We sell household goods online under our own brand and want to add a round robot vacuum cleaner at a middle price, 100,000 a year. Customers buy unseen and send back what arrives damaged, gets stuck or clogs with hair.

1. It maps the home and cleans in planned lanes, in daylight and in the dark.
2. It passes under furniture with 105 mm of clear height and turns round between chair legs 400 mm apart.
3. It weighs no more than 3.5 kg.
4. It cleans for 1.5 hours on a charge, at an average draw of 40 W.
5. It drives at 0.25 m/s or more on hard floor and carpet, and crosses door strips 8 mm high.
6. Suction is 3,000 Pa. It holds at least 350 ml of dirt, up to 0.2 kg, and is emptied while it stands on the floor.
7. It reaches the dirt along skirting boards.
8. It must not push furniture with more than 8 N before it notices. It stops at stairs, and when it is lifted.
9. It uses the dock that we already buy: 19 V, 1 A, with a 38 kHz infrared beacon. Two sprung pins stand 74 mm apart and 54 mm out from the dock's face, and work between 8 and 11 mm above the floor. A flat battery is full again within 10 hours.
10. The owner can clear hair from everything that turns on the floor, and change the wearing parts and the battery, with one screwdriver at most.
11. It works after parcel drops of 0.8 m in its carton.
12. It meets household electrical safety rules, and any light that it sends out is safe for eyes.

## Design

**What the brief turns into**

At 3.0 kg the robot weighs 29 N. I allow 6 N of drag on carpet, and treat the 8 mm strip as the worst load on the drive. Energy is 40 W × 1.5 h = 60 Wh. Height is the tightest size, because whatever maps the room has to look out over the body.

**Design decisions**

1. **A round body, with the wheels on its centre line.** A body with a square front sweeps corners better. At 345 mm wide, though, its front corners would swing through a circle of 488 mm and jam between legs 400 mm apart. A disc of 345 mm turns in its own outline. The side brushes' bristles sweep a circle of 429 mm as it turns, but they are soft and bend at the legs.

2. **A spinning laser in the middle of the top.** A camera needs light, and the brief asks for darkness. The laser head and its base take 36.5 mm of height. Over the bin, whose top is at 66.4, they would reach 103 mm, only 2 mm under the sofa. In the centre they stand over the low roller tunnel, and the cap ends at 93 mm. The class 1 scanner turns on one 6805 bearing. An O-ring drives it at 7.5:1 from a 2,400 rpm motor, which gives 320 rpm. Power crosses through two coils, so no slip ring wears.

3. **A drawer bin at the rear.** A bin lifted out of the top would need a hatch where the keys and their board sit. The drawer is 106 mm wide and pulls straight back. Its room is about 9,100 mm² × 48 mm, less 47 ml for the filter, or 390 ml. The filter's wall runs inward by 5 degrees, so it meets its foam seal only at the end of the stroke and does not scrub along it.

4. **Eight 18650 cells.** Four would give 37 Wh, or 0.9 h. Eight give 14.4 V × 5.2 Ah = 75 Wh. The pack lies across the front, ahead of the axle, and keeps weight on the caster.

5. **Wheels on sprung arms.** Fixed wheels lose grip when the belly or roller rides up on a strip. Each arm swings 26 degrees, which lets its wheel drop 26 mm. The spring pulls about 12 N at 35.8 mm from the pivot, and the wheel stands 58 mm from it, so the tyre gets 12 × 35.8 / 58 = 7.4 N. At full drop about 4 N is left.

6. **Four gear stages to each wheel.** A 370 motor at 5,600 rpm through 68:1 turns a 70 mm tyre at 82 rpm, or 0.30 m/s. Three stages would need about 4.1:1 each. A 49-tooth last wheel of module 0.8 is about 40 mm across, against an arm 32 mm high. Two pairs of 12:36 and two of 12:33 fit in a row in the closed arm.

7. **A floating roller.** It is 152 mm long and 40 mm across. Its frame hangs on pivots 62 mm ahead of it, so it can rise 3.8 mm on carpet and sink 1.1 mm. A silicone bellows joins its moving spout to the fixed air path. A rigid spout against foam would rub up and down on it by 7 mm as the frame tilts.

8. **A backswept 56 mm impeller at 25,000 rpm.** Its tip runs at 73 m/s, and ½ × 1.2 × 73.3² = 3,220 Pa. At 24,000 rpm it would give 2,970 Pa, just short of the target.

9. **Two side brushes.** Their tips reach 58.5 mm from hubs at x = ±124.5, so they sweep 10.5 mm beyond the body's side.

10. **A half-round bumper.** It slides 3.5 mm and can also yaw, so a hit on one flank works that side's switch. Two springs of 0.23 N/mm, pressed by 8.5 mm at full travel, give about 4 N. The two switches add 1.6 N.

**Torque: needed against given**

| Drive | Needed | Given |
|---|---|---|
| Wheel, carpet | 3 N × 35 mm = 0.11 N·m | 0.2 rated, held to 0.13 |
| Wheel, 8 mm strip | about 10.5 N (estimate) × 22.3 mm = 0.23 N·m | 0.6 peak, held to 0.13 |
| Roller | 2.5 N × 20 mm = 0.05 N·m | 10 W at 7,200 rpm × 6 = 0.08 before losses |
| Side brush | 0.5 N × 58 mm = 0.03 N·m | 1.5 W at 4,000 rpm × 24 = 0.086 before losses |
| Blower | 0.0087 N·m (estimate) | 32 W at 25,000 rpm = 0.012 before losses |
| Lidar | 0.004 N·m (estimate) | 0.3 W at 2,400 rpm × 7.5 = 0.009 before losses |

At the wheel's peak the last gear pair carries 0.6 / 0.0132 = 45 N on 7 mm of face. With a form factor of 0.28 that is about 29 MPa in the acetal pinion, under half of acetal's yield of about 60 MPa, so it bears short peaks. At the strip's 0.23 N·m it is 11 MPa. Two 686 bearings carry the axle, and one of them lies under the wheel's middle.

**How the pieces are made**

- At 100,000 a year nearly every plastic piece is injection moulded. Shells, housings and bin are ABS, with walls of 2 to 2.5 mm and 0.6 to 1 degree of draft. Slides form side openings such as the vents and the bumper's window band.
- Arms and impeller are PA6-GF30, for stiffness. In the wheel and roller drives the gears alternate between acetal and PA6, so that unlike plastics mesh. In each side brush drive two acetal clusters mesh with each other, under a light load.
- Wheels, turret cap and collar are PC-ABS. Keys, light rings and infrared windows are PC.
- Tyres, roller fins and the guard's lip are TPE moulded over their carriers. The brush hubs are moulded over their tufts.
- The roller tube is a sawn extrusion with T-slots. The bristle strips slide in before the end plugs are glued, so a worn roller is changed whole.
- Axles and the caster stem are cold headed, the lidar pulley is turned, the dock contacts are stamped brass, and the foam seals are die cut.
- Bought parts include motors, bearings, bushes, switches, sensors, scanner, pack, filter paper, speaker, screws and pins.

**Wires that have to move**

The main board lies over the battery with sockets along its edges. Leads to the arms and the bumper hang in loops. So do those to the top cover, which are plugged in before it closes. The roller motor sits close to its frame's pivot, so its lead moves by only about 3 mm. The wheel wells and roller bay are open to the inside, so the main and encoder boards have to be varnished, which the model doesn't specify yet.

**Assembly**

1. Build the wheel, brush, roller, blower, lidar and bin modules on the bench.
2. Fit contacts, sensors, switches and caster to the chassis.
3. Add wheel modules, brush drives, roller, boot, duct and blower.
4. Screw down the main board, then the lidar, plug in the leads and slide in the bin.
5. Close the finished top with eight screws from below.
6. Slide the bumper on from the front and screw its lower strip on from below.
7. Fit battery, hatch, guard and side brushes.

**What the owner can reach**

The guard unhooks by hand and the roller tilts out. The caster roller pulls out of its fork. Each side brush has one screw, and the battery hatch has two.

**Check against the brief**

1. Mapping and planned lanes, in daylight and in the dark: missed until there is a processor for them, and then to be tested, also in direct sun. Four pillars and the rear post hide about 38 degrees of each lens's circle (estimate). A reading needs both lenses, so up to 76 degrees are lost until the robot moves on. The mapping processor has still to be chosen and laid out on the main board.
2. Height 93 mm under 105, body 345 mm across between legs 400 apart: met. The stiff sleeves that hold the bristles sweep 361 mm, which also fits. The bristles' circle is wider than the gap, but they bend.
3. Mass 3.0 kg, estimated: met.
4. Run time 75 / 40 = 1.9 h: met at 40 W. With every motor at its rated current, 3.8 A or 55 W, it is 1.4 h before the electronics take their share: missed there. The average draw has to be worked out, and above 75 / 1.5 = 50 W the robot needs a larger pack.
5. Speed 0.30 m/s: met at 14.4 V. Near the end of a charge, at 12 V, it falls to about 0.25, so carpet is to be tested there. The 8 mm strip: missed. It takes 0.23 N·m at each wheel, and the limit under 8 leaves 0.13. The motors have enough once that is lifted, but how the robot tells a strip from furniture has to be worked out. Then the climb is to be tested: both wheels meeting the strip square need a grip of 0.82. The side brushes' hubs, 2.5 mm above the floor, also reach the strip before the wheels do, and have to slide over it.
6. Suction 3,220 Pa before leaks: not shown at 14.4 V. The 7% to spare rests on an assumed pressure factor of ½, so suction has to be measured, and the impeller enlarged or sped up if it falls short. Near the end of a charge, at 12 V, the blower slows to about 20,800 rpm and gives ½ × 1.2 × 61.1² = 2,240 Pa: missed there, until it has a motor that still reaches 25,000 rpm at 12 V. Bin 390 ml, emptied from the rear: met. The 0.2 kg load is to be tested.
7. Skirting: met, by 10.5 mm of reach.
8. Bumper 5.6 N before friction: met on paper for what the bumper touches. It does not feel edges between 78 and 93 mm above the floor, which pass over it and meet the turret, things too high to climb but lower than 18 mm, which pass under it, or anything behind the robot when it backs up. There the encoders have to show a stall. At their peak the wheels would push with 2 × 0.6 / 0.035 = 34 N, so the controller holds each to 0.13 N·m, which still covers carpet. That is a steady push of 2 × 0.13 / 0.035 = 7.4 N: not shown to stay under 8, because a current limit or motor 8% on the strong side uses up the rest. Their tolerances have to be worked out and the limit set to suit. On carpet, drag takes up to 6 N of it, and the 1.4 N left cannot press in the bumper, whose springs start at 2 × 0.23 × 5 = 2.3 N. At a slow touch the encoders have to show the stall there too. The knock from the robot's own momentum comes on top, and is to be measured. Stairs are to be tested. Two of the six stair sensors look down at the rear, because the owner may set the robot on the dock, which it then leaves backwards over floor that it has not crossed. They lie 62 and 84 mm behind the wheels' contact, which is at least 0.2 s at full speed. The front sensors look down 34 mm ahead of the caster's contact, which is 0.11 s at full speed. Lifting trips a switch once a wheel has dropped 23 of its 26 mm: met on paper. There is no brake and no separate stop button.
9. Dock: the pads are 74 mm apart, 54 mm behind the front and 9.1 mm up, within the pins' 8 to 11: met. Two 38 kHz receivers in front and one in the rear post look for the beacon; homing is to be tested. Charging takes 5.2 / 0.8 = 6.5 h plus the final taper: to be tested.
10. Roller, side brushes, caster roller, filter and battery: met. Missed for the drive wheels: they do not come off, so hair behind them has to be picked out and worn tyres need a workshop. The wheel modules have to come out from below, by screws and a plug. Beside the roller the left housing has to lose its wall, or only 1.4 mm of chassis is left between the two openings; the drop test must show that the chassis bears the larger openings.
11. Parcel drops: to be tested, once the carton and its cushions are designed. The turret on its four pillars is the part to watch.
12. Safety rules: to be tested. The scanner is bought as class 1. The infrared lamps in the bumper and the stair sensors, and the lamps of the two light rings, have to be assessed to IEC 62471.

Price: not costed.

**Next steps**

The release waits for all five, and for the tests and other open points named above. The changes under 2 to 5 are not in the model that follows yet.

1. Try the stair sensors on a landing.
2. Settle how a door strip is told from furniture, and measure the push.
3. Redraw wheel modules and chassis.
4. Choose a blower motor that still reaches 25,000 rpm at 12 V, work out its current and fuse, and measure the suction, also at 12 V.
5. Choose the mapping processor and lay it out on the main board.

design.py (build123d, millimetres) builds the pieces and their assembly, and ends with product, the parts list, where each made piece names the folder of its shop programs. Its other words: bodies: what moves as one, the first standing still; joins: how the copies of a body hold; joints: a tree, each at 0 in the pose drawn; after: joints that move first; stops: copies that meet at the end of a range; couples: gears, screws, belts and cables; followers: pushed along until they touch; rolls: how it runs on the floor; springs: their two ends; cables: drawn only; order: each copy with the way it comes from, and how far; show: about six seconds of the product at work; along: threaded on before the wire is fixed; bends: pressed aside as the other moves; in_place: wound, tied or threaded where it sits; limbs: a latch, tab or flap that bends as part of its piece; yearly: how many are made in a year; spec: the ratings, loads, sizes and flows of such a product; turn: leaves its place by turning; drives: what moves each axis; tools: tool points with their payload. Part 1 of 4:

FILE: design.py
"""Round robot vacuum with a central lidar. The front is -y, the robot's left is +x."""

from functools import cache
from math import acos, atan2, cos, degrees, hypot, pi, radians, sin, sqrt, tan

from build123d import *


# ---------------------------------------------------------------- sizes
R = 172.5
WALL, THIN = 2.5, 2.0
DRAFT, DEEP, SHUT_OFF = 1.0, 0.6, 3.5  # degrees: usual, on deep walls, and where a mould's parting steps
COVE, THIN_COVE, RIB_COVE = 1.2, 1.0, 0.5  # radii of inside corners: at a wall, a thin wall and a rib
SEAM, PLAY = 0.3, 0.2
PRESS, LAND = 0.02, 2.9  # a press fit's interference on the radius, and its straight length
LEAD = 0.3  # lead-in chamfer of bores and pins
PILOT_3, CLEAR_3 = 1.15, 1.6  # hole radii for 2.9 thread-forming screws
PILOT_2, CLEAR_2 = 0.85, 1.2  # and for 2.2
PILOT_SMALL = 0.8  # and for 2
PILOT_STIFF = 0.95  # for 2.2 in PC and PC-ABS
BOND = 0.03  # least bond line of a glued bearing
STUB = 0.6  # room for the stub that a mould's gate leaves
SIDES = (1, -1)

# Levels above the floor
BELLY, FLOOR = 9.5, 12.5
LIP_UNDER, LIP = 20.3, 22.8
HEM, BAND_LOW, BAND_HIGH = 18, 30, 64
DECK_UNDER, DECK, PLATE_UNDER, TOP = 71.5, 74, 76, 78
BUMPER_TOP, RIM_TOP, CAP_TOP, POST_TOP = 77.5, 80, 93, 86

# Top
PLATE_R, CROWN_R, RIM_R, LEDGE_R = 158.8, 144, 163, 164.8
PANEL_X, PANEL_Y, PANEL_CORNER = 109, 76, 30
WELL_R, WELL_BORE = 54, 48.6
POWER_Y, POWER_R = -133, 12.8
KEY_Y, KEY_R, KEY_PITCH, STRIP_X, STRIP_R = 117, 10, 29, 42, 13.5
KEY_XS = (-KEY_PITCH, 0, KEY_PITCH)
KEY_FREE, KEY_TRAVEL = 0.3, 0.6  # a key's room upward and downward
POST_Y, POST_R, POST_SEAT = 162.5, 9.6, 78.2
SKIRT_END, SKIRT_IN = -6, 170.2
PLATE_SCREWS = [(s * x, y) for x, y in ((56, -134), (118, -85), (133, 57), (86, 116)) for s in SIDES]
PANEL_HOOK_X, PANEL_HOOK_Y, PANEL_CATCH = 76, 70, 69
TOP_BOARD = 69.2  # underside of the three boards under the deck
TACT_BODY, TACT_HIGH = 2.6, 3.1  # heights of the Omron B3FS-1002P tactile switch
KEY_STEM = TOP_BOARD + 1 + TACT_HIGH
KEY_BOARD_SCREWS = [(x, KEY_Y) for x in (-43, -14.5, 14.5, 52)]
POWER_BOARD_SCREWS = [(s * 18, POWER_Y) for s in SIDES]
RING_SCREW_R, RING_SCREW_ANGLES, RING_LAMP_R, RING_LAMPS = 59, (30, 150, 270), 52, 6
ANTENNA_Y = -104
VENT_XS, VENT_LOW, VENT_HIGH = range(-110, -66, 5), 36, 60

# Turret
CAP_R, SLOT_LOW, SLOT_HIGH, SLOT_CORNER, PILLAR_R, PILLAR_W = 45.5, 77, 84.5, 1.5, 41.8, 5.4
HALO_IN, HALO_OUT, HALO_DEPTH = 37.7, 40.5, 1.3
COLLAR_R, COLLAR_UNDER, HOOD_R = 48, 74.5, 36.5
HALO_BOARD_Z, HALO_BOARD_T, HALO_BOARD_IN, HALO_BOARD_OUT, HALO_LEAD = 86.8, 0.8, 35.4, 42.3, (6, 38.2)
HALO_SLOT, HALO_LAMPS, HALO_RIBS = (10, 80), (18, 36, 54, 72), (27, 45, 63)  # angles in each quarter

# Bumper; angles count from straight ahead
BUMPER_END, BUMPER_TRAVEL, BUMPER_YAW, BUMPER_LIP = -12.5, 3.5, 1, 74.3
PANE_IN, PANE_OUT, BACKING_IN = 170, 172.2, 167.6
SEAM_ANGLE, BAND_ANGLE, LENS_ANGLE, NOTCH_ANGLE = 20, 55, 51, 44.5
LENS_W, LENS_LOW, LENS_HIGH = 12, 40, 57
PANE_GATE_R = 171  # the panes are gated on their lower edge, inside this radius
STRIP_SCREW_R, STRIP_SCREW_ANGLES = 166.5, (SEAM_ANGLE, 59, 80)
GUIDE_R, GUIDE_ANGLE, GUIDE_PEG = 159.5, 38, 2
BUMP_Z, BUMP_FACE, BUMP_SWITCH_X, BUMP_SPRING_X, BUMP_SPRING_L = 36, -151, 47, 67, 18
EYE_BOARD_R, EYE_Z, EYE_SCREWS, EYE_LAMP = 162.5, 48.5, (11, 24), (0, 4)
DOCK_EYE_X, DOCK_EYE_Y, DOCK_EYE_Z, DOCK_SCREW_X, RECEIVER_R, RECEIVER_L = 3.6, -163.5, 35.3, 11.5, 2.8, 7

# Chassis
BELLY_R, BOWL_R, NOSE_R, TAIL_R, TAIL_EDGE = 142, 154, 165.5, 169.9, 11.2
COVER_POSTS = [(s * x, y) for x, y in ((32, -141), (76, -47), (158, 24), (62.5, 149)) for s in SIDES]
COVER_POST_TOP = 62
BOARD_Z, BOARD_T, BOARD_X, BOARD_FRONT, BOARD_REAR = 57, 1.6, 68, -126, -60
BOARD_POSTS = [(s * x, y) for x, y in ((58, -119), (62, -52)) for s in SIDES]
PACK_L, PACK_W, PACK_Y, PACK_ROOF, HATCH_SCREW = 136, 37.5, -80.5, 51.1, (76, -91)
PACK_CONTACTS, PACK_PITCH = (43, PACK_Y), 3
TUB_R, TUB_TOP, BAY_FRONT, BAY_TOP = 166.9, 61, -21.2, 40
CONTACT_X, CONTACT_Y, CONTACT_W, CONTACT_L, CONTACT_T, CONTACT_TAB = 37, -119, 18, 18, 0.4, 6
CLIFF_L, CLIFF_W, CLIFF_H, CLIFF_EAR, CLIFF_SEAT = 18, 6, 10, 12.4, 4
SPEAKER_AT, SPEAKER_R = (88, 87), 14
SWITCH_W, SWITCH_D, SWITCH_H, SWITCH_HOLES, PLUNGER = 12.8, 6.5, 5.8, 3.25, 4

# Caster
CASTER_Y, CASTER_R, CASTER_TRAIL, CASTER_W, CASTER_WELL, CASTER_SKIRT, CASTER_ROOF, CASTER_BOSS = -128, 10, 6.5, 18, 21, 14, 27, 38
CASTER_PIN, SKID_LOW, SKID_SLOPE = 22, 2.6, 29

# Gear pairs: module, pinion teeth, wheel teeth, the pinion's shift
FINE, COARSE, BRUSH_PAIR = (0.5, 12, 36, 0.3), (0.8, 12, 33, 0.3), (0.5, 12, 32, 0.3)
ROLLER_FAST, ROLLER_SLOW = (0.7, 14, 42, 0.25), (0.8, 16, 32, 0.15)

# Wheel modules. An arm's own x runs aft from the axle, y up, z outward from ARM_X.
WHEEL_R, WHEEL_W, RIM_SEAT, TRACK, TREADS = 35, 18, 30.5, 232, 24
ARM_X = TRACK / 2 + WHEEL_W / 2 + 1
ARM_SLOPE, ARM_DEPTH, ARM_DROP = 11.5, 15.5, 26
PIVOT, HORN = (-58, -6.5), (-56, 29.3)
ARM_LUGS = [(17.4, 0), (-6, 19), (-24, -15.8)]
HOUSING_IN, HOUSING_MID, HOUSING_OUT, HOUSING_TOP = 84.5, 103.8, 148.5, 71
HOUSING_FRONT, HOUSING_STEP, HOUSING_REAR = -76, -35, 39.5
HOUSING_SCREWS = [(92, -79), (125, 42.5), (151.5, 6)]
SPRING_X, SPRING_POST_Y = 134.5, 27
DROP_SWITCH_X, DROP_SWITCH_Z, DROP_PRESSED = 118, 60.3, 2.5
MOTOR_370_R, MOTOR_370_L, MOTOR_HOLES, MOTOR_TAGS = 12.2, 30.8, 8.5, 9  # two M3 holes 17 apart
ENCODER_GAP, MAGNET_R, MAGNET_Z, MAGNET_T, HALL_R = 1.7, 7.5, 3, 2, 6  # the Hall sensor lies under the magnet's face

# Side brushes
BRUSH_X, BRUSH_Y, BRUSH_REACH, BRUSH_POSE = 124.5, -94, 58.5, -19
HUB_R, HUB_LOW, HUB_WAIST, HUB_HIGH, SLEEVE_SLOPE = 17.5, 2.5, 12.5, 16.5, 36
TUFT_ROOT, TUFT_KNEE, TUFT_TIP = (3, 12), (34.5, 2.2), (BRUSH_REACH, 1.1)  # down the sleeve's slope, then out and up from the floor
BRUSH_CASE_ANGLE, BRUSH_CASE_TOP, BRUSH_LUGS = 194, 36.3, [(17, 13.3), (17, -13.3), (49.7, 0)]

# Roller module. The gear case's own x runs aft from the roller, y up, z outward from CASE_X.
ROLLER_Y, ROLLER_Z, ROLLER_R, ROLLER_FROM, ROLLER_TO = 14, 20, 20, -75, 77
TUBE_R, TUNNEL_R, TUNNEL_X, SOLE, GUARD_UNDER = 10, 21.3, 81, 6, 3.5
FLOAT_Y, FLOAT_X, FLOAT_SINK, FLOAT_LIFT, FLOAT_REST = -48, 38, 1, 3.5, -26
CASE_X, CASE_DEPTH, CASE_LID, CASE_SLOPE, CASE_LUG_R, CASE_LUG_ANGLES = 85, 13.2, 1.8, 145.5, 17.6, (-15, 48, 218)
SLEEVE_R, SLEEVE_BAND, STRIP_FOOT, STRIP_STEM, STRIP_ROOT, STRIP_NECK = 12.5, 3, 4.4, 2.2, 9.4, 11
SPOUT_X, SPOUT_LOW, SPOUT_HIGH, SPOUT_END = 23, 23, 40, 43.5
BOOT_Y, BOOT_NECK, BOOT_FOLD, BOOT_SHELF, BOOT_POSTS = 61, 6, 2.9, 52.5, [(s * 36, 56.5) for s in SIDES]
GUARD_HOOK_X, GUARD_CATCH = 76, 17
WIPER_X, WIPER_Y, WIPER_T, WIPER_KEYS = 70, ROLLER_Y + TUNNEL_R + 1, 1.4, 8

# Bin
BIN_X, BIN_FRONT, BIN_LOW, BIN_HIGH, BIN_SPLIT, BIN_CORNER = 53, 66, 12.6, 63, 147, 3.5
BIN_KNEE, BIN_TAPER = 140, 5  # ahead of the knee the filter's wall runs inward, so that it closes on its seal like a wedge
FILTER_FRONT, FILTER_REAR, FILTER_LOW, FILTER_HIGH, FILTER_DEEP, PLEATS = 72, 134, 23, 58, 21.5, 25
HINGE_Y, HINGE_Z, HINGE_X, HINGE_LUG, LID_SWING, LID_STOP = 62.5, 60.5, 24, 8, 118, 6
GASKET_T, GASKET_W, GASKET_GAP = 2, 4, 1.4
CATCH_X, CATCH_LOW, CATCH_EDGE, CATCH_BARB, CATCH_OPEN = 10, 51, 153.4, 0.8, 6.5
BIN_MAGNET, BIN_OUT = (38, KEY_Y), 135
BIN_GATE_Y, BIN_GATE_W = 115, 4
LATCH_X, LATCH_BACK, LATCH_FLOOR, LATCH_TRAVEL = 11, 161.5, 40.5, 2.5

# Blower
FAN_X, FAN_Y, FAN_R, FAN_EYE, FAN_BLADES = -105, 86, 28, 12, 9
VOLUTE_LOW, VOLUTE_HIGH, VOLUTE_MOUTH = 39, 52, 42
VOLUTE_EARS = [(215, 37.5), (292, 39.5), (95, 36)]
DUCT_FACE, DUCT_LOW, DUCT_HIGH, SEAL_GAP = -56, 23, 37.5, 2.65

# Lidar
LIDAR_Z, LIDAR_T, BELT_Z, BELT_BIG, BELT_SMALL, BELT_CORD = 56.5, 3, 65, 30, 4, 1.5
PULLEY_R, PULLEY_W, PULLEY_BORE = 5, 5, 2
LIDAR_MOTOR, LIDAR_BEARING, ROTOR_TOP = (-40, -30), 62.5, 72.5
LIDAR_POSTS = [(s * x, y) for x, y in ((21, -48), (45, 52)) for s in SIDES]
LIDAR_BOARD_Z, LIDAR_BOARD_SCREWS, TAB_R, TABS = 54, [(s * 20, 0) for s in SIDES], 28.6, 15
HOOD_SCREW_R, HOOD_SCREW_ANGLES, SCANNER_SCREWS = 24.3, (210, 330, 90), [(s * 24, 4) for s in SIDES]

CUT, KEEP = Mode.SUBTRACT, Mode.INTERSECT


# ---------------------------------------------------------------- sketches and features
def polar(r, angle):
    return r * cos(radians(angle)), r * sin(radians(angle))


def ahead(r, angle):
    """A place at that angle from straight ahead."""
    return polar(r, angle - 90)


def swung(point, about, angle):
    x, y = point[0] - about[0], point[1] - about[1]
    u, v = polar(hypot(x, y), degrees(atan2(y, x)) + angle)
    return about[0] + u, about[1] + v


def lean(height, draft=DEEP):
    return height * tan(radians(draft))


def closed(runs):
    """A face from runs of one point (a corner) or three (an arc), joined by lines."""
    runs, edges = [[Vector(*p) for p in run] for run in runs], []
    for run, following in zip(runs, runs[1:] + runs[:1]):
        if len(run) == 3:
            edges.append(Edge.make_three_point_arc(*run))
        if (run[-1] - following[0]).length > 1e-5:
            edges.append(Edge.make_line(run[-1], following[0]))
    return Face(Wire(edges))


def outline(*corners):
    """A face through corners (x, y) or (x, y, radius)."""
    runs = []
    for before, corner, after in zip(corners[-1:] + corners[:-1], corners, corners[1:] + corners[:1]):
        at, r = Vector(*corner[:2]), corner[2] if len(corner) > 2 else 0
        a, b = ((Vector(*p[:2]) - at).normalized() for p in (before, after))
        half = acos(max(-1, a.dot(b))) / 2
        runs.append([at + a * (r / tan(half)), at + (a + b).normalized() * (r / sin(half) - r), at + b * (r / tan(half))] if r else [at])
    return closed(runs)


def rect(x0, x1, y0, y1, r=0):
    return outline((x0, y0, r), (x1, y0, r), (x1, y1, r), (x0, y1, r))


def disc(r, x=0, y=0):
    return Face(Wire.make_circle(r, Plane((x, y, 0))))


def hull(*circles, grow=0):
    """A band stretched anticlockwise round circles (x, y, r)."""
    ways = [degrees(atan2(b[1] - a[1], b[0] - a[0]) - acos((a[2] - b[2]) / hypot(b[0] - a[0], b[1] - a[1]))) for a, b in zip(circles, circles[1:] + circles[:1])]
    return closed([[Vector(x, y) + Vector(*polar(r + grow, start + (end - start) % 360 * k / 2)) for k in range(3)] for (x, y, r), start, end in zip(circles, ways[-1:] + ways, ways)])


def sector(r0, r1, a0, a1):
    """Part of a ring, between two angles from straight ahead."""
    return closed([[ahead(r1, a) for a in (a0, (a0 + a1) / 2, a1)], [ahead(r0, a) for a in (a1, (a0 + a1) / 2, a0)]])


def hexagon(flats):
    return outline(*(polar(flats / sqrt(3), 60 * k) for k in range(6)))


def slab(face, start, end, draft=0, along="z"):
    """The face extruded from start to end, narrowing by the draft. Along x it is drawn in (y, z), along y in (x, z)."""
    plane, sign = {"z": (Plane.XY, 1), "x": (Plane.YZ, 1), "y": (Plane.XZ, -1)}[along]
    way = Vector(0, 0, sign * (end - start))
    solid = Solid.extrude(face.moved(Pos(Z=sign * start)), way)
    if draft:
        solid = solid.draft([f for f in solid.faces() if abs(f.normal_at().Z) < 0.5], Plane((0, 0, sign * start), z_dir=way), draft)
    return solid.moved(plane.location)


def block(x0, x1, y0, y1, start, end, draft=0, r=0):
    return slab(rect(x0, x1, y0, y1, r), start, end, draft)


def turned(*profile):
    """A profile of (r, z) or (r, z, corner radius), revolved about z."""
    return Solid.revolve(outline(*profile).moved(Plane.XZ.location), 360, Axis.Z)


def peg(r, start, end, at=(0, 0), draft=0, along="z"):
    """A round peg or hole from start to end, narrowing by the draft."""
    place, sign = {"z": (Plane.XY, 1), "x": (Plane.YZ, 1), "y": (Plane.XZ, -1)}[along]
    return turned((0, sign * start), (r, sign * start), (r - lean(abs(end - start), draft), sign * end), (0, sign * end)).moved(place.location * Pos(*at))


def ring(r0, r1, start, end, draft=0):
    d = lean(abs(end - start), draft)
    return turned((r0, start), (r1, start), (r1 - d, end), (r0 + d, end))


def edges_at(shape, level, along="z"):
    """The edges that lie flat at that level."""
    return shape.edges().filter_by(lambda edge: all(abs(getattr(edge @ t, along.upper()) - level) < 1e-4 for t in (0, 0.5, 1)))


def rounded(solid, level, r, along="z"):
    """The solid with its edges at that level rounded; as a pocket, it leaves a fillet round the floor."""
    return solid.fillet(r, edges_at(solid, level, along))


def rooted(wall, level, r=COVE, way=1, along="z"):
    """A wall or post with a fillet round its root, where it rises (way -1: hangs) from a floor at that level."""
    floor = slab(rect(-2 * R, 2 * R, -2 * R, 2 * R), level, level - way * R, 0, along)
    joined = wall + floor
    return joined.fillet(r, edges_at(joined, level, along) - floor.edges()) - floor


def coved(solid, r=COVE):
    """The solid with a fillet in each of its inside corners."""
    def hollow(edge):
        at = edge @ 0.5
        normals = [face.normal_at(at) for face in solid.faces() if edge in face.edges()]
        return normals[0].get_angle(normals[-1]) > 10 and solid.is_inside(at + (normals[0] - normals[-1]).normalized() * 0.05)

    return solid.fillet(r, solid.edges().filter_by(hollow))


def pilot(r, mouth, end, at=(0, 0), lead=LEAD):
    """A drafted hole with a lead-in chamfer at its mouth."""
    way = 1 if end > mouth else -1
    return turned((0, mouth), (r + lead, mouth), (r, mouth + way * lead), (r - lean(abs(end - mouth) - lead), end), (0, end)).moved(Pos(*at))


def bore(r, mouth, end, at=(0, 0), ends=1):
    """A straight hole with a lead-in chamfer at its mouth, or at both ends."""
    step = LEAD if end > mouth else -LEAD
    far = [(r, end - step), (r + LEAD, end)] if ends == 2 else [(r, end)]
    return turned((0, mouth), (r + LEAD, mouth), (r, mouth + step), *far, (0, end)).moved(Pos(*at))


def cross_bore(r, mouth, end, at):
    """The same along x, at (y, z)."""
    return bore(r, mouth, end, at).moved(Plane.YZ.location)


def seat(r, mouth, end, at=(0, 0)):
    """A bore that grips on a straight land at its end, and is drafted from there to a lead-in at its mouth."""
    way = 1 if end > mouth else -1
    land = end - way * LAND
    wide = r + lean(abs(land - mouth), DRAFT)
    return turned((0, mouth), (wide + LEAD, mouth), (wide, mouth + way * LEAD), (r, land), (r, end), (0, end)).moved(Pos(*at))


def both(*solids):
    """The features, and their mirror images on the robot's other side."""
    return [*solids, *(s.mirror(Plane.YZ) for s in solids)]


def teeth(pair, pinion):
    """The involute outline of a pair's pinion or wheel, 20 degrees, with a tooth on +x and moulded gears' backlash."""
    module, count, shift = pair[0], pair[1 if pinion else 2], pair[3] * (1 if pinion else -1)
    pitch, pressure = module * count / 2, radians(20)
    base, root, tip = pitch * cos(pressure), pitch + module * (shift - 1.25), pitch + module * (shift + 1)
    involute = lambda r: tan(acos(base / r)) - acos(base / r)
    half = lambda r: degrees(module * (pi / 2 + 2 * shift * tan(pressure) - 0.1) / (2 * pitch) + involute(pitch) - involute(r))
    low, runs = max(base, root), []
    flank = [low, low + 0.4 * (tip - low), tip]
    for k in range(count):
        at = 360 * k / count
        foot = [[[polar(root, at + s * half(low))]] if low > root + 0.01 else [] for s in SIDES]
        runs += [*foot[1], [polar(r, at - half(r)) for r in flank], [polar(r, at + half(r)) for r in flank[::-1]], *foot[0]]
    return closed(runs)


def centres(pair):
    return pair[0] * (pair[1] + pair[2]) / 2


def meshed(pairs, way, output=0):
    """The angle of each shaft of a straight train that runs from the motor along way, with its teeth in mesh."""
    angles = [output]
    for _, pinion, wheel, _ in pairs[::-1]:
        angles.insert(0, (way - (angles[0] - way - 180 - 180 / wheel) * wheel / pinion) % (360 / pinion))
    return angles


# Shafts of the three gear trains, from the motor to the output
WHEEL_TRAIN, BRUSH_TRAIN, ROLLER_TRAIN = (FINE, FINE, COARSE, COARSE), (FINE, FINE, BRUSH_PAIR), (ROLLER_FAST, ROLLER_SLOW)
WHEEL_SHAFTS, BRUSH_SHAFTS, ROLLER_SHAFTS = ([polar(sum(map(centres, train[k:])), way) for k in range(len(train) + 1)] for train, way in ((WHEEL_TRAIN, 180 - ARM_SLOPE), (BRUSH_TRAIN, 0), (ROLLER_TRAIN, CASE_SLOPE)))
PIVOT_Y, PIVOT_Z, HORN_Z = PIVOT[0], WHEEL_R + PIVOT[1], WHEEL_R + HORN[1]
CLIFFS = [*(Pos(*ahead(158.4, s * 11)) * Rot(Z=90 + s * 101) for s in SIDES), *(Pos(s * 153.5, -35) * Rot(Z=90) for s in SIDES), *(Pos(*polar(157.7, a)) * Rot(Z=a + 90) for a in (32, 157))]
BRUSH_CASES = [Pos(s * BRUSH_X, BRUSH_Y) * Rot(Z=90 + s * (BRUSH_CASE_ANGLE - 90)) for s in SIDES]
STRIP_SCREWS = [ahead(STRIP_SCREW_R, s * a) for a in STRIP_SCREW_ANGLES for s in SIDES]
HATCH_SCREWS = [(s * HATCH_SCREW[0], HATCH_SCREW[1]) for s in SIDES]
RING_SCREWS = [polar(RING_SCREW_R, a) for a in RING_SCREW_ANGLES]
FAN_POSTS = [(FAN_X + polar(r, a)[0], FAN_Y + polar(r, a)[1]) for a, r in VOLUTE_EARS]
GUIDE_X, GUIDE_Y = ahead(GUIDE_R, GUIDE_ANGLE)
SPOUT_Z, LID_UNDER = (SPOUT_LOW + SPOUT_HIGH) / 2, BIN_HIGH + GASKET_GAP
BIN_TOP = LID_UNDER + THIN
TAPER_AT = Pos(-BIN_X, BIN_KNEE) * Rot(Z=BIN_TAPER) * Pos(BIN_X, -BIN_KNEE)  # the frame of filter, seal and duct
DUCT_EYE = swung((FAN_X, FAN_Y), (-BIN_X, BIN_KNEE), -BIN_TAPER)


# ---------------------------------------------------------------- top
@cache
def under_cover():
    """The room inside the top cover's skirt."""
    return peg(SKIRT_IN, HEM, DECK_UNDER, draft=DEEP)


def inside_gussets():
    """The room that the gussets at the skirt's ends leave; they give the mould's parting a leaning edge to follow."""
    return peg(SKIRT_IN, HEM, DECK_UNDER, draft=SHUT_OFF)


def bin_opening():
    return block(-BIN_X - 1.2, BIN_X + 1.2, 150, 250, HEM - 1, BIN_TOP + 0.5, DEEP)


def make_top_cover():
    with BuildPart() as cover:
        add(turned((WELL_BORE, DECK_UNDER), (SKIRT_IN - lean(DECK_UNDER - HEM), DECK_UNDER, COVE), (SKIRT_IN, HEM), (R + 0.1, HEM), (R - 0.5, 76, 2), (169, RIM_TOP, 1.5), (RIM_R + 0.3, RIM_TOP, 0.8), (RIM_R - 1, DECK), (WELL_BORE, DECK)))
        add((under_cover() - inside_gussets()) & block(-200, 200, SKIRT_END - 2, SKIRT_END + WALL, DECK_UNDER, HEM, DEEP))
        # The front half is a plain ledge for the bumper's lip
        add(block(-200, 200, -200, SKIRT_END + lean(RIM_TOP - HEM), RIM_TOP + 1, HEM - 1, DEEP) - peg(LEDGE_R, DECK_UNDER - 1, DECK), mode=CUT)
        # The rim is cored from below
        add(both(slab(sector(165.4, 169.3, 89.3, 177), DECK_UNDER - COVE, 76.8, 4)), mode=CUT)
        add(peg(POST_R - 0.5, DECK_UNDER + 1, POST_SEAT, (0, POST_Y), DRAFT))
        add([peg(POST_R - 0.7, RIM_TOP + 1, POST_SEAT, (0, POST_Y), DRAFT), peg(6.55, POST_SEAT, DECK_UNDER - 1, (0, POST_Y), DRAFT)], mode=CUT)
        # Bin opening and exhaust vents
        add(bin_opening(), mode=CUT)
        add([slab(rect(x - 1.55, x + 1.55, VENT_LOW, VENT_HIGH, 1.3), sqrt(R**2 - x**2) + 2, sqrt(R**2 - x**2) - 8, DRAFT, "y") - under_cover() for x in VENT_XS], mode=CUT)
        # Ribs that carry the plate and the panel
        add(slab(rect(-PANEL_X - 1.2, PANEL_X + 1.2, -PANEL_Y - 1.2, PANEL_Y + 1.2, PANEL_CORNER + 1.2) - rect(-PANEL_X + 1, PANEL_X - 1, -PANEL_Y + 1, PANEL_Y - 1, PANEL_CORNER - 1), DECK, PLATE_UNDER))
        add([block(-x, x, y - 0.7, y + 0.7, DECK, PLATE_UNDER) for x, y in ((92.7, -112), (PANEL_X, -94), (PANEL_X, 96))])
        add(both(*(block(x - 0.7, x + 0.7, -112, 96, DECK, PLATE_UNDER) for x in (64, 92)), block(129.3, 130.7, -55, 48, DECK, PLATE_UNDER)))
        # Bosses for the chassis, cups for the plate's screws, catches for the panel, guides for the bin
        with Locations(*COVER_POSTS):
            add(peg(3.3, DECK_UNDER, COVER_POST_TOP, draft=DRAFT))
            add(pilot(PILOT_3, COVER_POST_TOP, DECK_UNDER + 0.5), mode=CUT)
        with Locations(*PLATE_SCREWS):
            add(peg(4.2, DECK_UNDER, DECK_UNDER - THIN))
            add([peg(2.7, DECK, DECK_UNDER), peg(CLEAR_2, DECK_UNDER, DECK_UNDER - THIN)], mode=CUT)
        with GridLocations(2 * PANEL_HOOK_X, 2 * PANEL_HOOK_Y, 2, 2):
            add(block(-6, 6, -3.2, 3.2, DECK_UNDER, PANEL_CATCH))
            add(block(-4.5, 4.5, -1.7, 1.7, DECK, PANEL_CATCH, DRAFT), mode=CUT)
        add(both(*(block(46, 47.5, y0, y1, DECK_UNDER, BIN_TOP + SEAM, DRAFT) for y0, y1 in ((68, 104), (130, 157)))))
        add(block(-BIN_X - 2, -BIN_X - PLAY, 68, BIN_KNEE, DECK_UNDER, LID_UNDER, DRAFT))  # keeps the sliding bin off its seal
        # Seats of the three boards, with openings for keys and lamps
        with Locations(*KEY_BOARD_SCREWS, *POWER_BOARD_SCREWS, *RING_SCREWS):
            add([peg(2.4, DECK_UNDER, TOP_BOARD + 1), peg(2.2, DECK, PLATE_UNDER)])
            add(pilot(PILOT_2, TOP_BOARD + 1, PLATE_UNDER), mode=CUT)
        with Locations(*((x, KEY_Y) for x in KEY_XS), (0, POWER_Y)):
            add(peg(6, DECK, DECK_UNDER), mode=CUT)
        with PolarLocations(RING_LAMP_R, RING_LAMPS):
            add(peg(2, DECK, DECK_UNDER), mode=CUT)
    return cover.part


def key_strip_outline(grow=0):
    return hull((STRIP_R - STRIP_X, KEY_Y, STRIP_R), (STRIP_X - STRIP_R, KEY_Y, STRIP_R), grow=grow)


def panel_stub():
    """A pocket under the plate's edge hides the stub of the panel's gate."""
    return block(PANEL_X - 1, PANEL_X + SEAM + STUB, -5, 5, PLATE_UNDER, TOP - 0.7, SHUT_OFF)


PLATE_HOLLOW = [(0, PLATE_UNDER), (CROWN_R + 3, PLATE_UNDER), (PLATE_R - 2.3, DECK)]


def make_top_plate():
    with BuildPart() as plate:
        add(turned(*PLATE_HOLLOW, (PLATE_R, DECK), (PLATE_R, 75.9, 1), (CROWN_R + 5, TOP, 45), (0, TOP)))
        add(block(-PANEL_X - SEAM, PANEL_X + SEAM, -PANEL_Y - SEAM, PANEL_Y + SEAM, DECK, TOP, r=PANEL_CORNER + SEAM), mode=CUT)
        add([slab(key_strip_outline(SEAM), DECK, TOP), peg(POWER_R + PLAY, DECK, TOP, (0, POWER_Y)), peg(POST_R - 0.2, DECK, TOP, (0, POST_Y))], mode=CUT)
        chamfer([e for w in plate.faces().filter_by(Plane.XY).sort_by(Axis.Z)[-1].inner_wires() for e in w.edges()], 0.4)
        add(panel_stub(), mode=CUT)
        with Locations(*PLATE_SCREWS):
            add(peg(2.4, PLATE_UNDER, DECK_UNDER, draft=DRAFT))
            add(pilot(PILOT_2, DECK_UNDER, PLATE_UNDER + 0.6), mode=CUT)
    return plate.part


def make_top_panel():
    with BuildPart() as panel:
        with BuildSketch(Plane.XY.offset(PLATE_UNDER)):
            RectangleRounded(2 * PANEL_X, 2 * PANEL_Y, PANEL_CORNER)
            Circle(WELL_R + 0.45, mode=CUT)
        extrude(amount=TOP - PLATE_UNDER)
        chamfer(panel.faces().sort_by(Axis.Z)[-1].outer_wire().edges(), 0.4)
        for s in SIDES:  # four hooks
            face, catch = PANEL_HOOK_Y + 1.55, PANEL_CATCH - 0.05
            hook = outline(*((s * y, z) for y, z in ((face, PLATE_UNDER), (face - 1.5, PLATE_UNDER), (face - 1.3, catch - 2.4), (face - 0.4, catch - 2.4), (face + 0.6, catch - 0.4), (face + 0.6, catch), (face, catch))))
            add(both(slab(hook, PANEL_HOOK_X - 5, PANEL_HOOK_X + 5, 0, "x") & block(PANEL_HOOK_X - 4, PANEL_HOOK_X + 4, -PANEL_Y, PANEL_Y, PLATE_UNDER, 60, DRAFT)))
    return panel.part


def make_well_ring():
    with BuildPart() as well:
        add(turned((WELL_BORE, DECK), (WELL_R + 1.7, DECK), (WELL_R + 1.6, PLATE_UNDER), (WELL_R + 0.1, PLATE_UNDER), (WELL_R, TOP - 0.1), (WELL_R - 0.5, TOP - 0.1), (WELL_BORE, 75.6)))
    return well.part


def key_cap(r, *edge):
    with BuildPart() as key:
        # The stem rests on the switch, and the flange floats between deck and skin
        low, high = DECK + KEY_TRAVEL, PLATE_UNDER - KEY_FREE
        add(turned((0, KEY_STEM), (1.4, KEY_STEM), (1.4, PLATE_UNDER), (r - 1.4, PLATE_UNDER), (r - 1.4, low), (r + 1.3, low), (r + 1.3, high), (r, high), *edge, (0, TOP)))
    return key.part


def make_key():
    return key_cap(KEY_R, (KEY_R, TOP, 0.6))


def make_power_key():
    return key_cap(POWER_R, (POWER_R, TOP - 0.7), (POWER_R - 0.3, TOP - 0.7), (POWER_R - 1.2, TOP))


def make_key_strip():
    with BuildPart() as strip:
        add(slab(key_strip_outline(), PLATE_UNDER, TOP, DRAFT))
        chamfer(strip.edges().group_by(Axis.Z)[-1], 0.4)
        add(slab(key_strip_outline(1.6), DECK, PLATE_UNDER, DRAFT) - slab(key_strip_outline(-1.4), DECK, PLATE_UNDER, DRAFT))
        add([peg(KEY_R + PLAY, PLATE_UNDER, TOP, (x, KEY_Y)) for x in KEY_XS], mode=CUT)
        add(peg(2.5, DECK, PLATE_UNDER, KEY_BOARD_SCREWS[0]), mode=CUT)
    return strip.part


def make_receiver_post():
    with BuildPart() as post:
        add(turned((0, POST_TOP - 1.6), (5, POST_TOP - 1.6), (5.2, DECK), (6.4, DECK), (6.47, POST_SEAT), (POST_R - 2.2, POST_SEAT), (POST_R - 0.8, POST_TOP - 4.5, 8), (POST_R, POST_TOP - 0.9), (POST_R - 0.2, POST_TOP, 0.6), (0, POST_TOP)))
    return post.part


# ---------------------------------------------------------------- turret
def pillar(low, high):
    """That part of a pillar's face, which is flush with the cap's wall and blended into the slots' edges."""
    half = [(5, SLOT_LOW - 1), (5, SLOT_LOW), (PILLAR_W / 2 - 0.1, SLOT_LOW, SLOT_CORNER - 0.2), (PILLAR_W / 2 - 0.15, SLOT_LOW + SLOT_CORNER), (PILLAR_W / 2, SLOT_HIGH, SLOT_CORNER), (5, SLOT_HIGH), (5, SLOT_HIGH + 1)]
    wall = turned((CAP_R - 2.6, SLOT_HIGH), (CAP_R - 2.45, SLOT_LOW + SLOT_CORNER), (CAP_R - 2.5, SLOT_LOW), (CAP_R - 1, SLOT_LOW), (CAP_R - 1.05, SLOT_LOW + SLOT_CORNER), (CAP_R - 0.7, SLOT_HIGH))
    return slab(outline(*half, *((-p[0], *p[1:]) for p in half[::-1])), 35, 50, 0, "x") & wall & peg(50, low, high)


def make_turret_cap():
    ceiling, waist, foot = CAP_TOP - 2.4, CAP_TOP - 3, SLOT_LOW + SLOT_CORNER
    with BuildPart() as cap:
        add(turned((0, ceiling), (CAP_R - 2.9, ceiling), (CAP_R - 2.6, SLOT_HIGH), (CAP_R - 0.7, SLOT_HIGH), (CAP_R - 0.05, waist - 2), (CAP_R, waist), (CAP_R - 0.3, CAP_TOP, 2.4), (0, CAP_TOP)))
        with PolarLocations(0, 4):
            add(pillar(foot, SLOT_HIGH))
            add(peg(2.35, ceiling, foot, (PILLAR_R, 0), DEEP))
            add(pilot(PILOT_STIFF, foot, waist - 1, (PILLAR_R, 0)), mode=CUT)
        add(ring(HALO_IN, HALO_OUT, CAP_TOP, CAP_TOP - HALO_DEPTH), mode=CUT)
        with PolarLocations(0, 4):  # slots for the ring's light guides, and ribs that seat its lamp board
            add(slab(sector(HALO_IN + 0.6, HALO_OUT - 0.6, *HALO_SLOT), CAP_TOP, ceiling), mode=CUT)
            add([block(HALO_OUT, CAP_R - 2, -0.7, 0.7, ceiling, HALO_BOARD_Z + HALO_BOARD_T, DRAFT).rotate(Axis.Z, a) for a in HALO_RIBS])
    return cap.part


def make_cap_ring():
    with BuildPart() as halo:
        with BuildSketch(Plane.XY.offset(CAP_TOP - HALO_DEPTH)):
            Circle(HALO_OUT - 0.05)
            Circle(HALO_IN + 0.05, mode=CUT)
        extrude(amount=HALO_DEPTH)
        with PolarLocations(0, 4):  # light guides reach down to the lamps
            add(slab(sector(HALO_IN + 0.7, HALO_OUT - 0.7, HALO_SLOT[0] + 0.5, HALO_SLOT[1] - 0.5), CAP_TOP - HALO_DEPTH, HALO_BOARD_Z + 2))
    return halo.part


def make_turret_collar():
    with BuildPart() as collar:
        add(turned((HOOD_R + 1.2, COLLAR_UNDER), (COLLAR_R - 1.7, COLLAR_UNDER), (COLLAR_R - 1.7, DECK - 1), (COLLAR_R, DECK - 1), (COLLAR_R - 0.1, SLOT_LOW, 1.4), (HOOD_R + 1.2, SLOT_LOW)))
        with PolarLocations(0, 4):  # the pillars' blended feet
            add([pillar(SLOT_LOW, SLOT_LOW + SLOT_CORNER), peg(2.22, SLOT_LOW, SLOT_LOW + SLOT_CORNER, (PILLAR_R, 0))])
            add(peg(CLEAR_2, SLOT_LOW + SLOT_CORNER, COLLAR_UNDER, (PILLAR_R, 0), -DEEP), mode=CUT)
        add(block(-2, HALO_LEAD[0] + 1.5, HOOD_R - 1, HALO_LEAD[1] + 1, COLLAR_UNDER, SLOT_LOW, r=0.6), mode=CUT)  # way for the lamp board's lead
    return collar.part


# ---------------------------------------------------------------- bumper
def band_outline(half, gap):
    """The window band's end, seen square on: its upper corner is round."""
    return outline((-half, BAND_LOW - 1), (-gap, BAND_LOW - 1), (-gap - lean(BAND_HIGH - BAND_LOW), BAND_HIGH - gap, 5), (-half, BAND_HIGH - gap))


def make_bumper():
    foot = BAND_LOW + 10
    with BuildPart() as bumper:
        add(turned((PANE_IN, BAND_LOW), (R, BAND_LOW), (R - 0.5, 73.5, 1), (168.5, BUMPER_TOP, 1), (RIM_R, BUMPER_TOP, 0.8), (RIM_R - 0.1, BUMPER_LIP + 0.3), (168.5, BUMPER_LIP), (PANE_IN - 0.4, 73)))
        add(block(-200, 200, BUMPER_END - lean(BUMPER_TOP - BAND_LOW), 200, BUMPER_TOP + 1, BAND_LOW - 1, DEEP), mode=CUT)
        # A frame behind the window band carries the panes
        add(turned((BACKING_IN, BAND_LOW), (PANE_IN + 1, BAND_LOW), (PANE_IN + 1, BAND_HIGH + 3.5), (BACKING_IN, BAND_HIGH + 2)) & slab(sector(160, 180, -BAND_ANGLE - 2, BAND_ANGLE + 2), BAND_LOW, BUMPER_LIP))
        behind_panes = peg(PANE_IN - 0.42, BAND_LOW - 1, BAND_HIGH + 1, draft=-DEEP)
        add(slab(sector(160, 180, 4 - BAND_ANGLE, BAND_ANGLE - 4), BAND_LOW - 1, BAND_HIGH).fuse(*both(slab(band_outline(16, 0), -160, -180, 0, "y").rotate(Axis.Z, BAND_ANGLE))) - behind_panes, mode=CUT)
        add([slab(outline((x0, BAND_LOW - 1), (x1, BAND_LOW - 1), (x1 - 0.4, BAND_HIGH - 4), (x0 + 0.4, BAND_HIGH - 4)), -90, -180, 0, "y") for x0, x1 in ((-137.3, -72), (-43, 43), (72, 137.3))], mode=CUT)
        # Bosses for the strip, each webbed forward to the wall
        for x, y in STRIP_SCREWS[::2]:
            web = outline((x - 2.4, y + 2.4, 2), (x + 2.4, y + 2.4, 2), (x + 2.9, y - 30), (x - 2.9, y - 30)) if x < 100 else outline((x - 2.4, y + 2.4, 2), (R, y + 2.4), (R, y - 32), (x - 2.9, y - 32))
            add(both(slab(web, BAND_LOW, foot) & peg(BACKING_IN + 1 if x < 100 else PANE_IN + 1, BAND_LOW, foot)))
        x, y = STRIP_SCREWS[-2]
        add(both(slab(outline((x - 1.2, y - 2.4), (x + 2.9, y - 2.4), (x + 0.3, y - 14), (x - 1.4, y - 14)), BAND_LOW, foot - 1.5, DRAFT)), mode=CUT)
        x, y = STRIP_SCREWS[2]
        add([*both(peg(1.3, BAND_LOW, foot - 1.5, (x + 0.6, y - 4.6), DRAFT)), *(pilot(PILOT_2, BAND_LOW, foot - 1.5, at) for at in STRIP_SCREWS)], mode=CUT)
        # Pads for the switches, and tapered pegs that grip the springs
        posts = [peg(2.2, -162.5, BUMP_FACE, (BUMP_SWITCH_X, BUMP_Z), 2, "y"), peg(3.3, -157, BUMP_FACE, (BUMP_SPRING_X, BUMP_Z), 2, "y"), peg(BUMPER_SPRING["outer"] / 2 - BUMPER_SPRING["wire"] + 2 * PRESS, BUMP_FACE, BUMP_FACE + 7, (BUMP_SPRING_X, BUMP_Z), 1.5, "y")]
        add(both(*(p & peg(BACKING_IN + 1, BAND_LOW, BUMPER_LIP) for p in posts)))
    return bumper.part


def bumper_room(at, r, way=1):
    """What a round sweeps as the bumper slides aft, or yaws about either guide peg; with way -1, as the bumper sees it."""
    x, y = at
    wide, back, forth = (lean(arm, BUMPER_YAW) for arm in (abs(y - GUIDE_Y), abs(x) + GUIDE_X, abs(x) - GUIDE_X))
    return hull((x, y - way * max(forth, 0), r + wide), (x, y + way * max(back, BUMPER_TRAVEL), r + wide))


def make_bumper_strip():
    flange, top = LIP_UNDER - SEAM, BAND_LOW
    with BuildPart() as strip:
        add(turned((162.5, HEM), (R - 1.3, HEM), (R + 0.2, HEM + 1.5), (R + 0.1, top - 2.4), (R - 0.8, top), (PANE_IN + 0.1, top), (PANE_IN - 0.1, flange, THIN_COVE), (162.5, flange)))
        add(block(-200, 200, BUMPER_END - 0.2, 200, top + 1, HEM - 1, DEEP), mode=CUT)
        # Sunk screw bosses, guide pegs, and room for the brush bearings
        add([peg(3.7, HEM, top, at, DRAFT) & peg(R - 1.5, HEM, top) for at in STRIP_SCREWS])
        with Locations(*STRIP_SCREWS):
            add([peg(2.4, HEM, top - THIN, draft=DRAFT), peg(CLEAR_2, top - THIN, top)], mode=CUT)
        add(both(slab(sector(GUIDE_R - 2.6, 164, GUIDE_ANGLE - 2, GUIDE_ANGLE + 2), HEM, flange), peg(GUIDE_PEG, flange, LIP + 1, (GUIDE_X, GUIDE_Y))))
        add(both(slab(bumper_room((BRUSH_X, BRUSH_Y), 6.6, -1), HEM, flange)), mode=CUT)
        add([slab(sector(BACKING_IN, PANE_GATE_R + PLAY, a - 1.3, a + 1.3), top, top - STUB) for a in (-LENS_ANGLE, 0, LENS_ANGLE)], mode=CUT)  # for the stubs of the panes' gates
    return strip.part


def pane_bosses(*more, hole=PILOT_2):
    """Two bosses behind a pane carry its sensor board."""
    places = [*((-x, EYE_Z) for x in EYE_SCREWS), *more]
    posts = [peg(2.3, -PANE_IN - 1, -EYE_BOARD_R, at, DRAFT, "y") & peg(PANE_IN + 0.5, BAND_LOW, BAND_HIGH) for at in places]
    return [p - pilot(hole, EYE_BOARD_R, EYE_BOARD_R + 6.1, at).moved(Plane.XZ.location) for p, at in zip(posts, places)]


def make_centre_window():
    with BuildPart() as window:
        add(slab(sector(PANE_IN, PANE_OUT, 0.07 - SEAM_ANGLE, SEAM_ANGLE - 0.07), BAND_LOW + 0.1, BAND_HIGH - SEAM))
        add(pane_bosses(*((s * DOCK_SCREW_X, DOCK_EYE_Z) for s in SIDES), hole=PILOT_STIFF))
    return window.part


def make_dock_hood():
    """It holds two receivers behind the window."""
    low, high, nose = DOCK_EYE_Z - 4.2, DOCK_EYE_Z + 4.2, 0.5 - PANE_IN
    with BuildPart() as hood:
        add([slab(rect(-DOCK_SCREW_X - 3, DOCK_SCREW_X + 3, low, high, 2), -EYE_BOARD_R, THIN - EYE_BOARD_R, 0, "y"), slab(rect(-8.2, 8.2, low, high, 1), -EYE_BOARD_R, nose, DRAFT, "y")])
        add(both(slab(rect(DOCK_EYE_X - 2.8, DOCK_EYE_X + 3.2, low + 1.3, high - 1.3, 1.2), nose, DOCK_EYE_Y, 6, "y"), peg(RECEIVER_R + BOND, THIN - EYE_BOARD_R, DOCK_EYE_Y, (DOCK_EYE_X, DOCK_EYE_Z), 0, "y")), mode=CUT)
        add(both(peg(CLEAR_2, -EYE_BOARD_R, THIN - EYE_BOARD_R, (DOCK_SCREW_X, DOCK_EYE_Z), 0, "y")), mode=CUT)
    return hood.part


def make_lamp_baffle():
    """A sleeve of black sponge rubber from an eye's lamp to its window keeps the glare off the photodiode."""
    return cut_ring(2, 3.5, 8)


def side_pane(side):
    """Drawn with its lens straight ahead."""
    end = BAND_ANGLE - LENS_ANGLE
    with BuildPart() as pane:
        add(slab(sector(PANE_IN, PANE_OUT, SEAM_ANGLE - LENS_ANGLE + 0.07, end), BAND_LOW + 0.1, BAND_HIGH - SEAM))
        add(block(-10, 10, -180, -160, BAND_LOW, BAND_HIGH).rotate(Axis.Z, end) - slab(band_outline(16, SEAM), -160, -180, 0, "y").rotate(Axis.Z, end), mode=CUT)
        add(slab(rect(-LENS_W / 2, LENS_W / 2, LENS_LOW, LENS_HIGH, 2), -R, -PANE_IN + 0.5, 15, "y"), mode=CUT)
        x = ahead(PANE_OUT, NOTCH_ANGLE - LENS_ANGLE)[0]
        add(slab(outline((x - 2.5, BAND_LOW), (x + 2.5, BAND_LOW), (x + 1.2, BAND_LOW + 6.5, 0.8), (x - 1.6, BAND_LOW + 6.5, 0.8)), -R, -160, 0, "y"), mode=CUT)
        add(pane_bosses())
        if side < 0:
            mirror(about=Plane.YZ, mode=Mode.REPLACE)
    return pane.part


def make_left_pane():
    return side_pane(1)


def make_right_pane():
    return side_pane(-1)


def make_side_lens():
    with BuildPart() as lens:
        add(slab(rect(-LENS_W / 2 - 1.2, LENS_W / 2 + 1.2, LENS_LOW - 1.5, LENS_HIGH + 1.5, 1.5), -R, -160, 0, "y"))
        add(ring(PANE_IN - 1.4, PANE_IN - 0.05, BAND_LOW, BAND_HIGH), mode=KEEP)
    return lens.part


# ---------------------------------------------------------------- side brushes
def sleeve_plane(along):
    """Square to a brush arm, that far down its slope from the hub's wall."""
    out, down = polar(1, -SLEEVE_SLOPE)
    return Plane((HUB_R - 1.2 + along * out, 0, 14.4 + along * down), x_dir=(0, 1, 0), z_dir=(out, 0, down))


def lozenge(wide, high):
    return outline((wide / 2, 0), (wide / 2 - high / 4, high / 2), (high / 4 - wide / 2, high / 2), (-wide / 2, 0), (high / 4 - wide / 2, -high / 2), (wide / 2 - high / 4, -high / 2))


@cache
def make_brush_tuft():
    """A bundle of nylon filaments, as it lies bent on the floor"""
    with BuildPart() as tuft:
        lying = lambda x, z, wide, high: lozenge(wide, high).moved(Plane((x, 0, z), x_dir=(0, 1, 0), z_dir=(1, 0, 0)).location)
        root = [lozenge(3.4, 2.4).moved(sleeve_plane(d).location) for d in TUFT_ROOT]
        add(Solid.make_loft([f.outer_wire() for f in (*root, lying(*TUFT_KNEE, 4.2, 2.8), lying(*TUFT_TIP, 8.5, 2.2))], ruled=True))
        add([slab(outline((BRUSH_REACH + 1, y - 0.25), (BRUSH_REACH + 1, y + 0.25), (42, y * 0.62 + 0.05), (42, y * 0.62 - 0.05)), -1, 5) for y in (-2, 0, 2)], mode=CUT)
    return tuft.part

def make_brush_hub():
    with BuildPart() as hub:
        add(turned((2.6, HUB_LOW), (10.5, HUB_LOW, 5), (15, 7.5, 5), (15.6, 10.5), (HUB_R, HUB_WAIST), (HUB_R - 0.1, HUB_HIGH), (HUB_R - 2, HUB_HIGH), (HUB_R - 2.2, 13), (13.6, 11), (13, 8.3, 3), (9.6, HUB_LOW + THIN, 3), (4.9, HUB_LOW + THIN), (4.7, 14.8), (CLEAR_2, 14.8), (CLEAR_2, 6.5), (2.5, 6.5)))
        add(block(-2.15, 2.15, -2.15, 2.15, 14.8, 8.5, DEEP), mode=CUT)  # drive square
        sleeve = Solid.make_loft([lozenge(w, h).moved(sleeve_plane(d).location).outer_wire() for d, w, h in ((-1.5, 6.2, 4.6), (14, 5.8, 4.4))], ruled=True) - peg(HUB_R - 1.5, HUB_LOW, 20)
        with PolarLocations(0, 3):
            add(sleeve & peg(24.5, HUB_LOW, HUB_HIGH))
            add(make_brush_tuft(), mode=CUT)
    return hub.part


# ---------------------------------------------------------------- chassis
def wheel_bay(grow):
    return outline((105.3 - grow, 50 + grow, 4 + grow), (180, 50 + grow), (180, -84 - grow), (87 - grow, -84 - grow, 3 + grow), (87 - grow, -37.5 + grow, 3 + grow), (105.3 - grow, -37.5 + grow))


def hatch_outline(grow=0):
    half, (x, y) = PACK_L / 2 + 4 + grow, HATCH_SCREW
    tabs = [hull((s * x, y, 4.9), (s * (x - 10), y, 9), grow=grow) for s in SIDES]
    return (rect(-half, half, PACK_Y - 22 - grow, PACK_Y + 22 + grow, 2 + grow) + tabs).face()


def chassis_tail(low):
    """The room of the floor that runs out level under the bin, from the lip down to that level."""
    return block(-BIN_X - 2.4, BIN_X + 2.4, 100, 250, LIP_UNDER, low, SHUT_OFF)
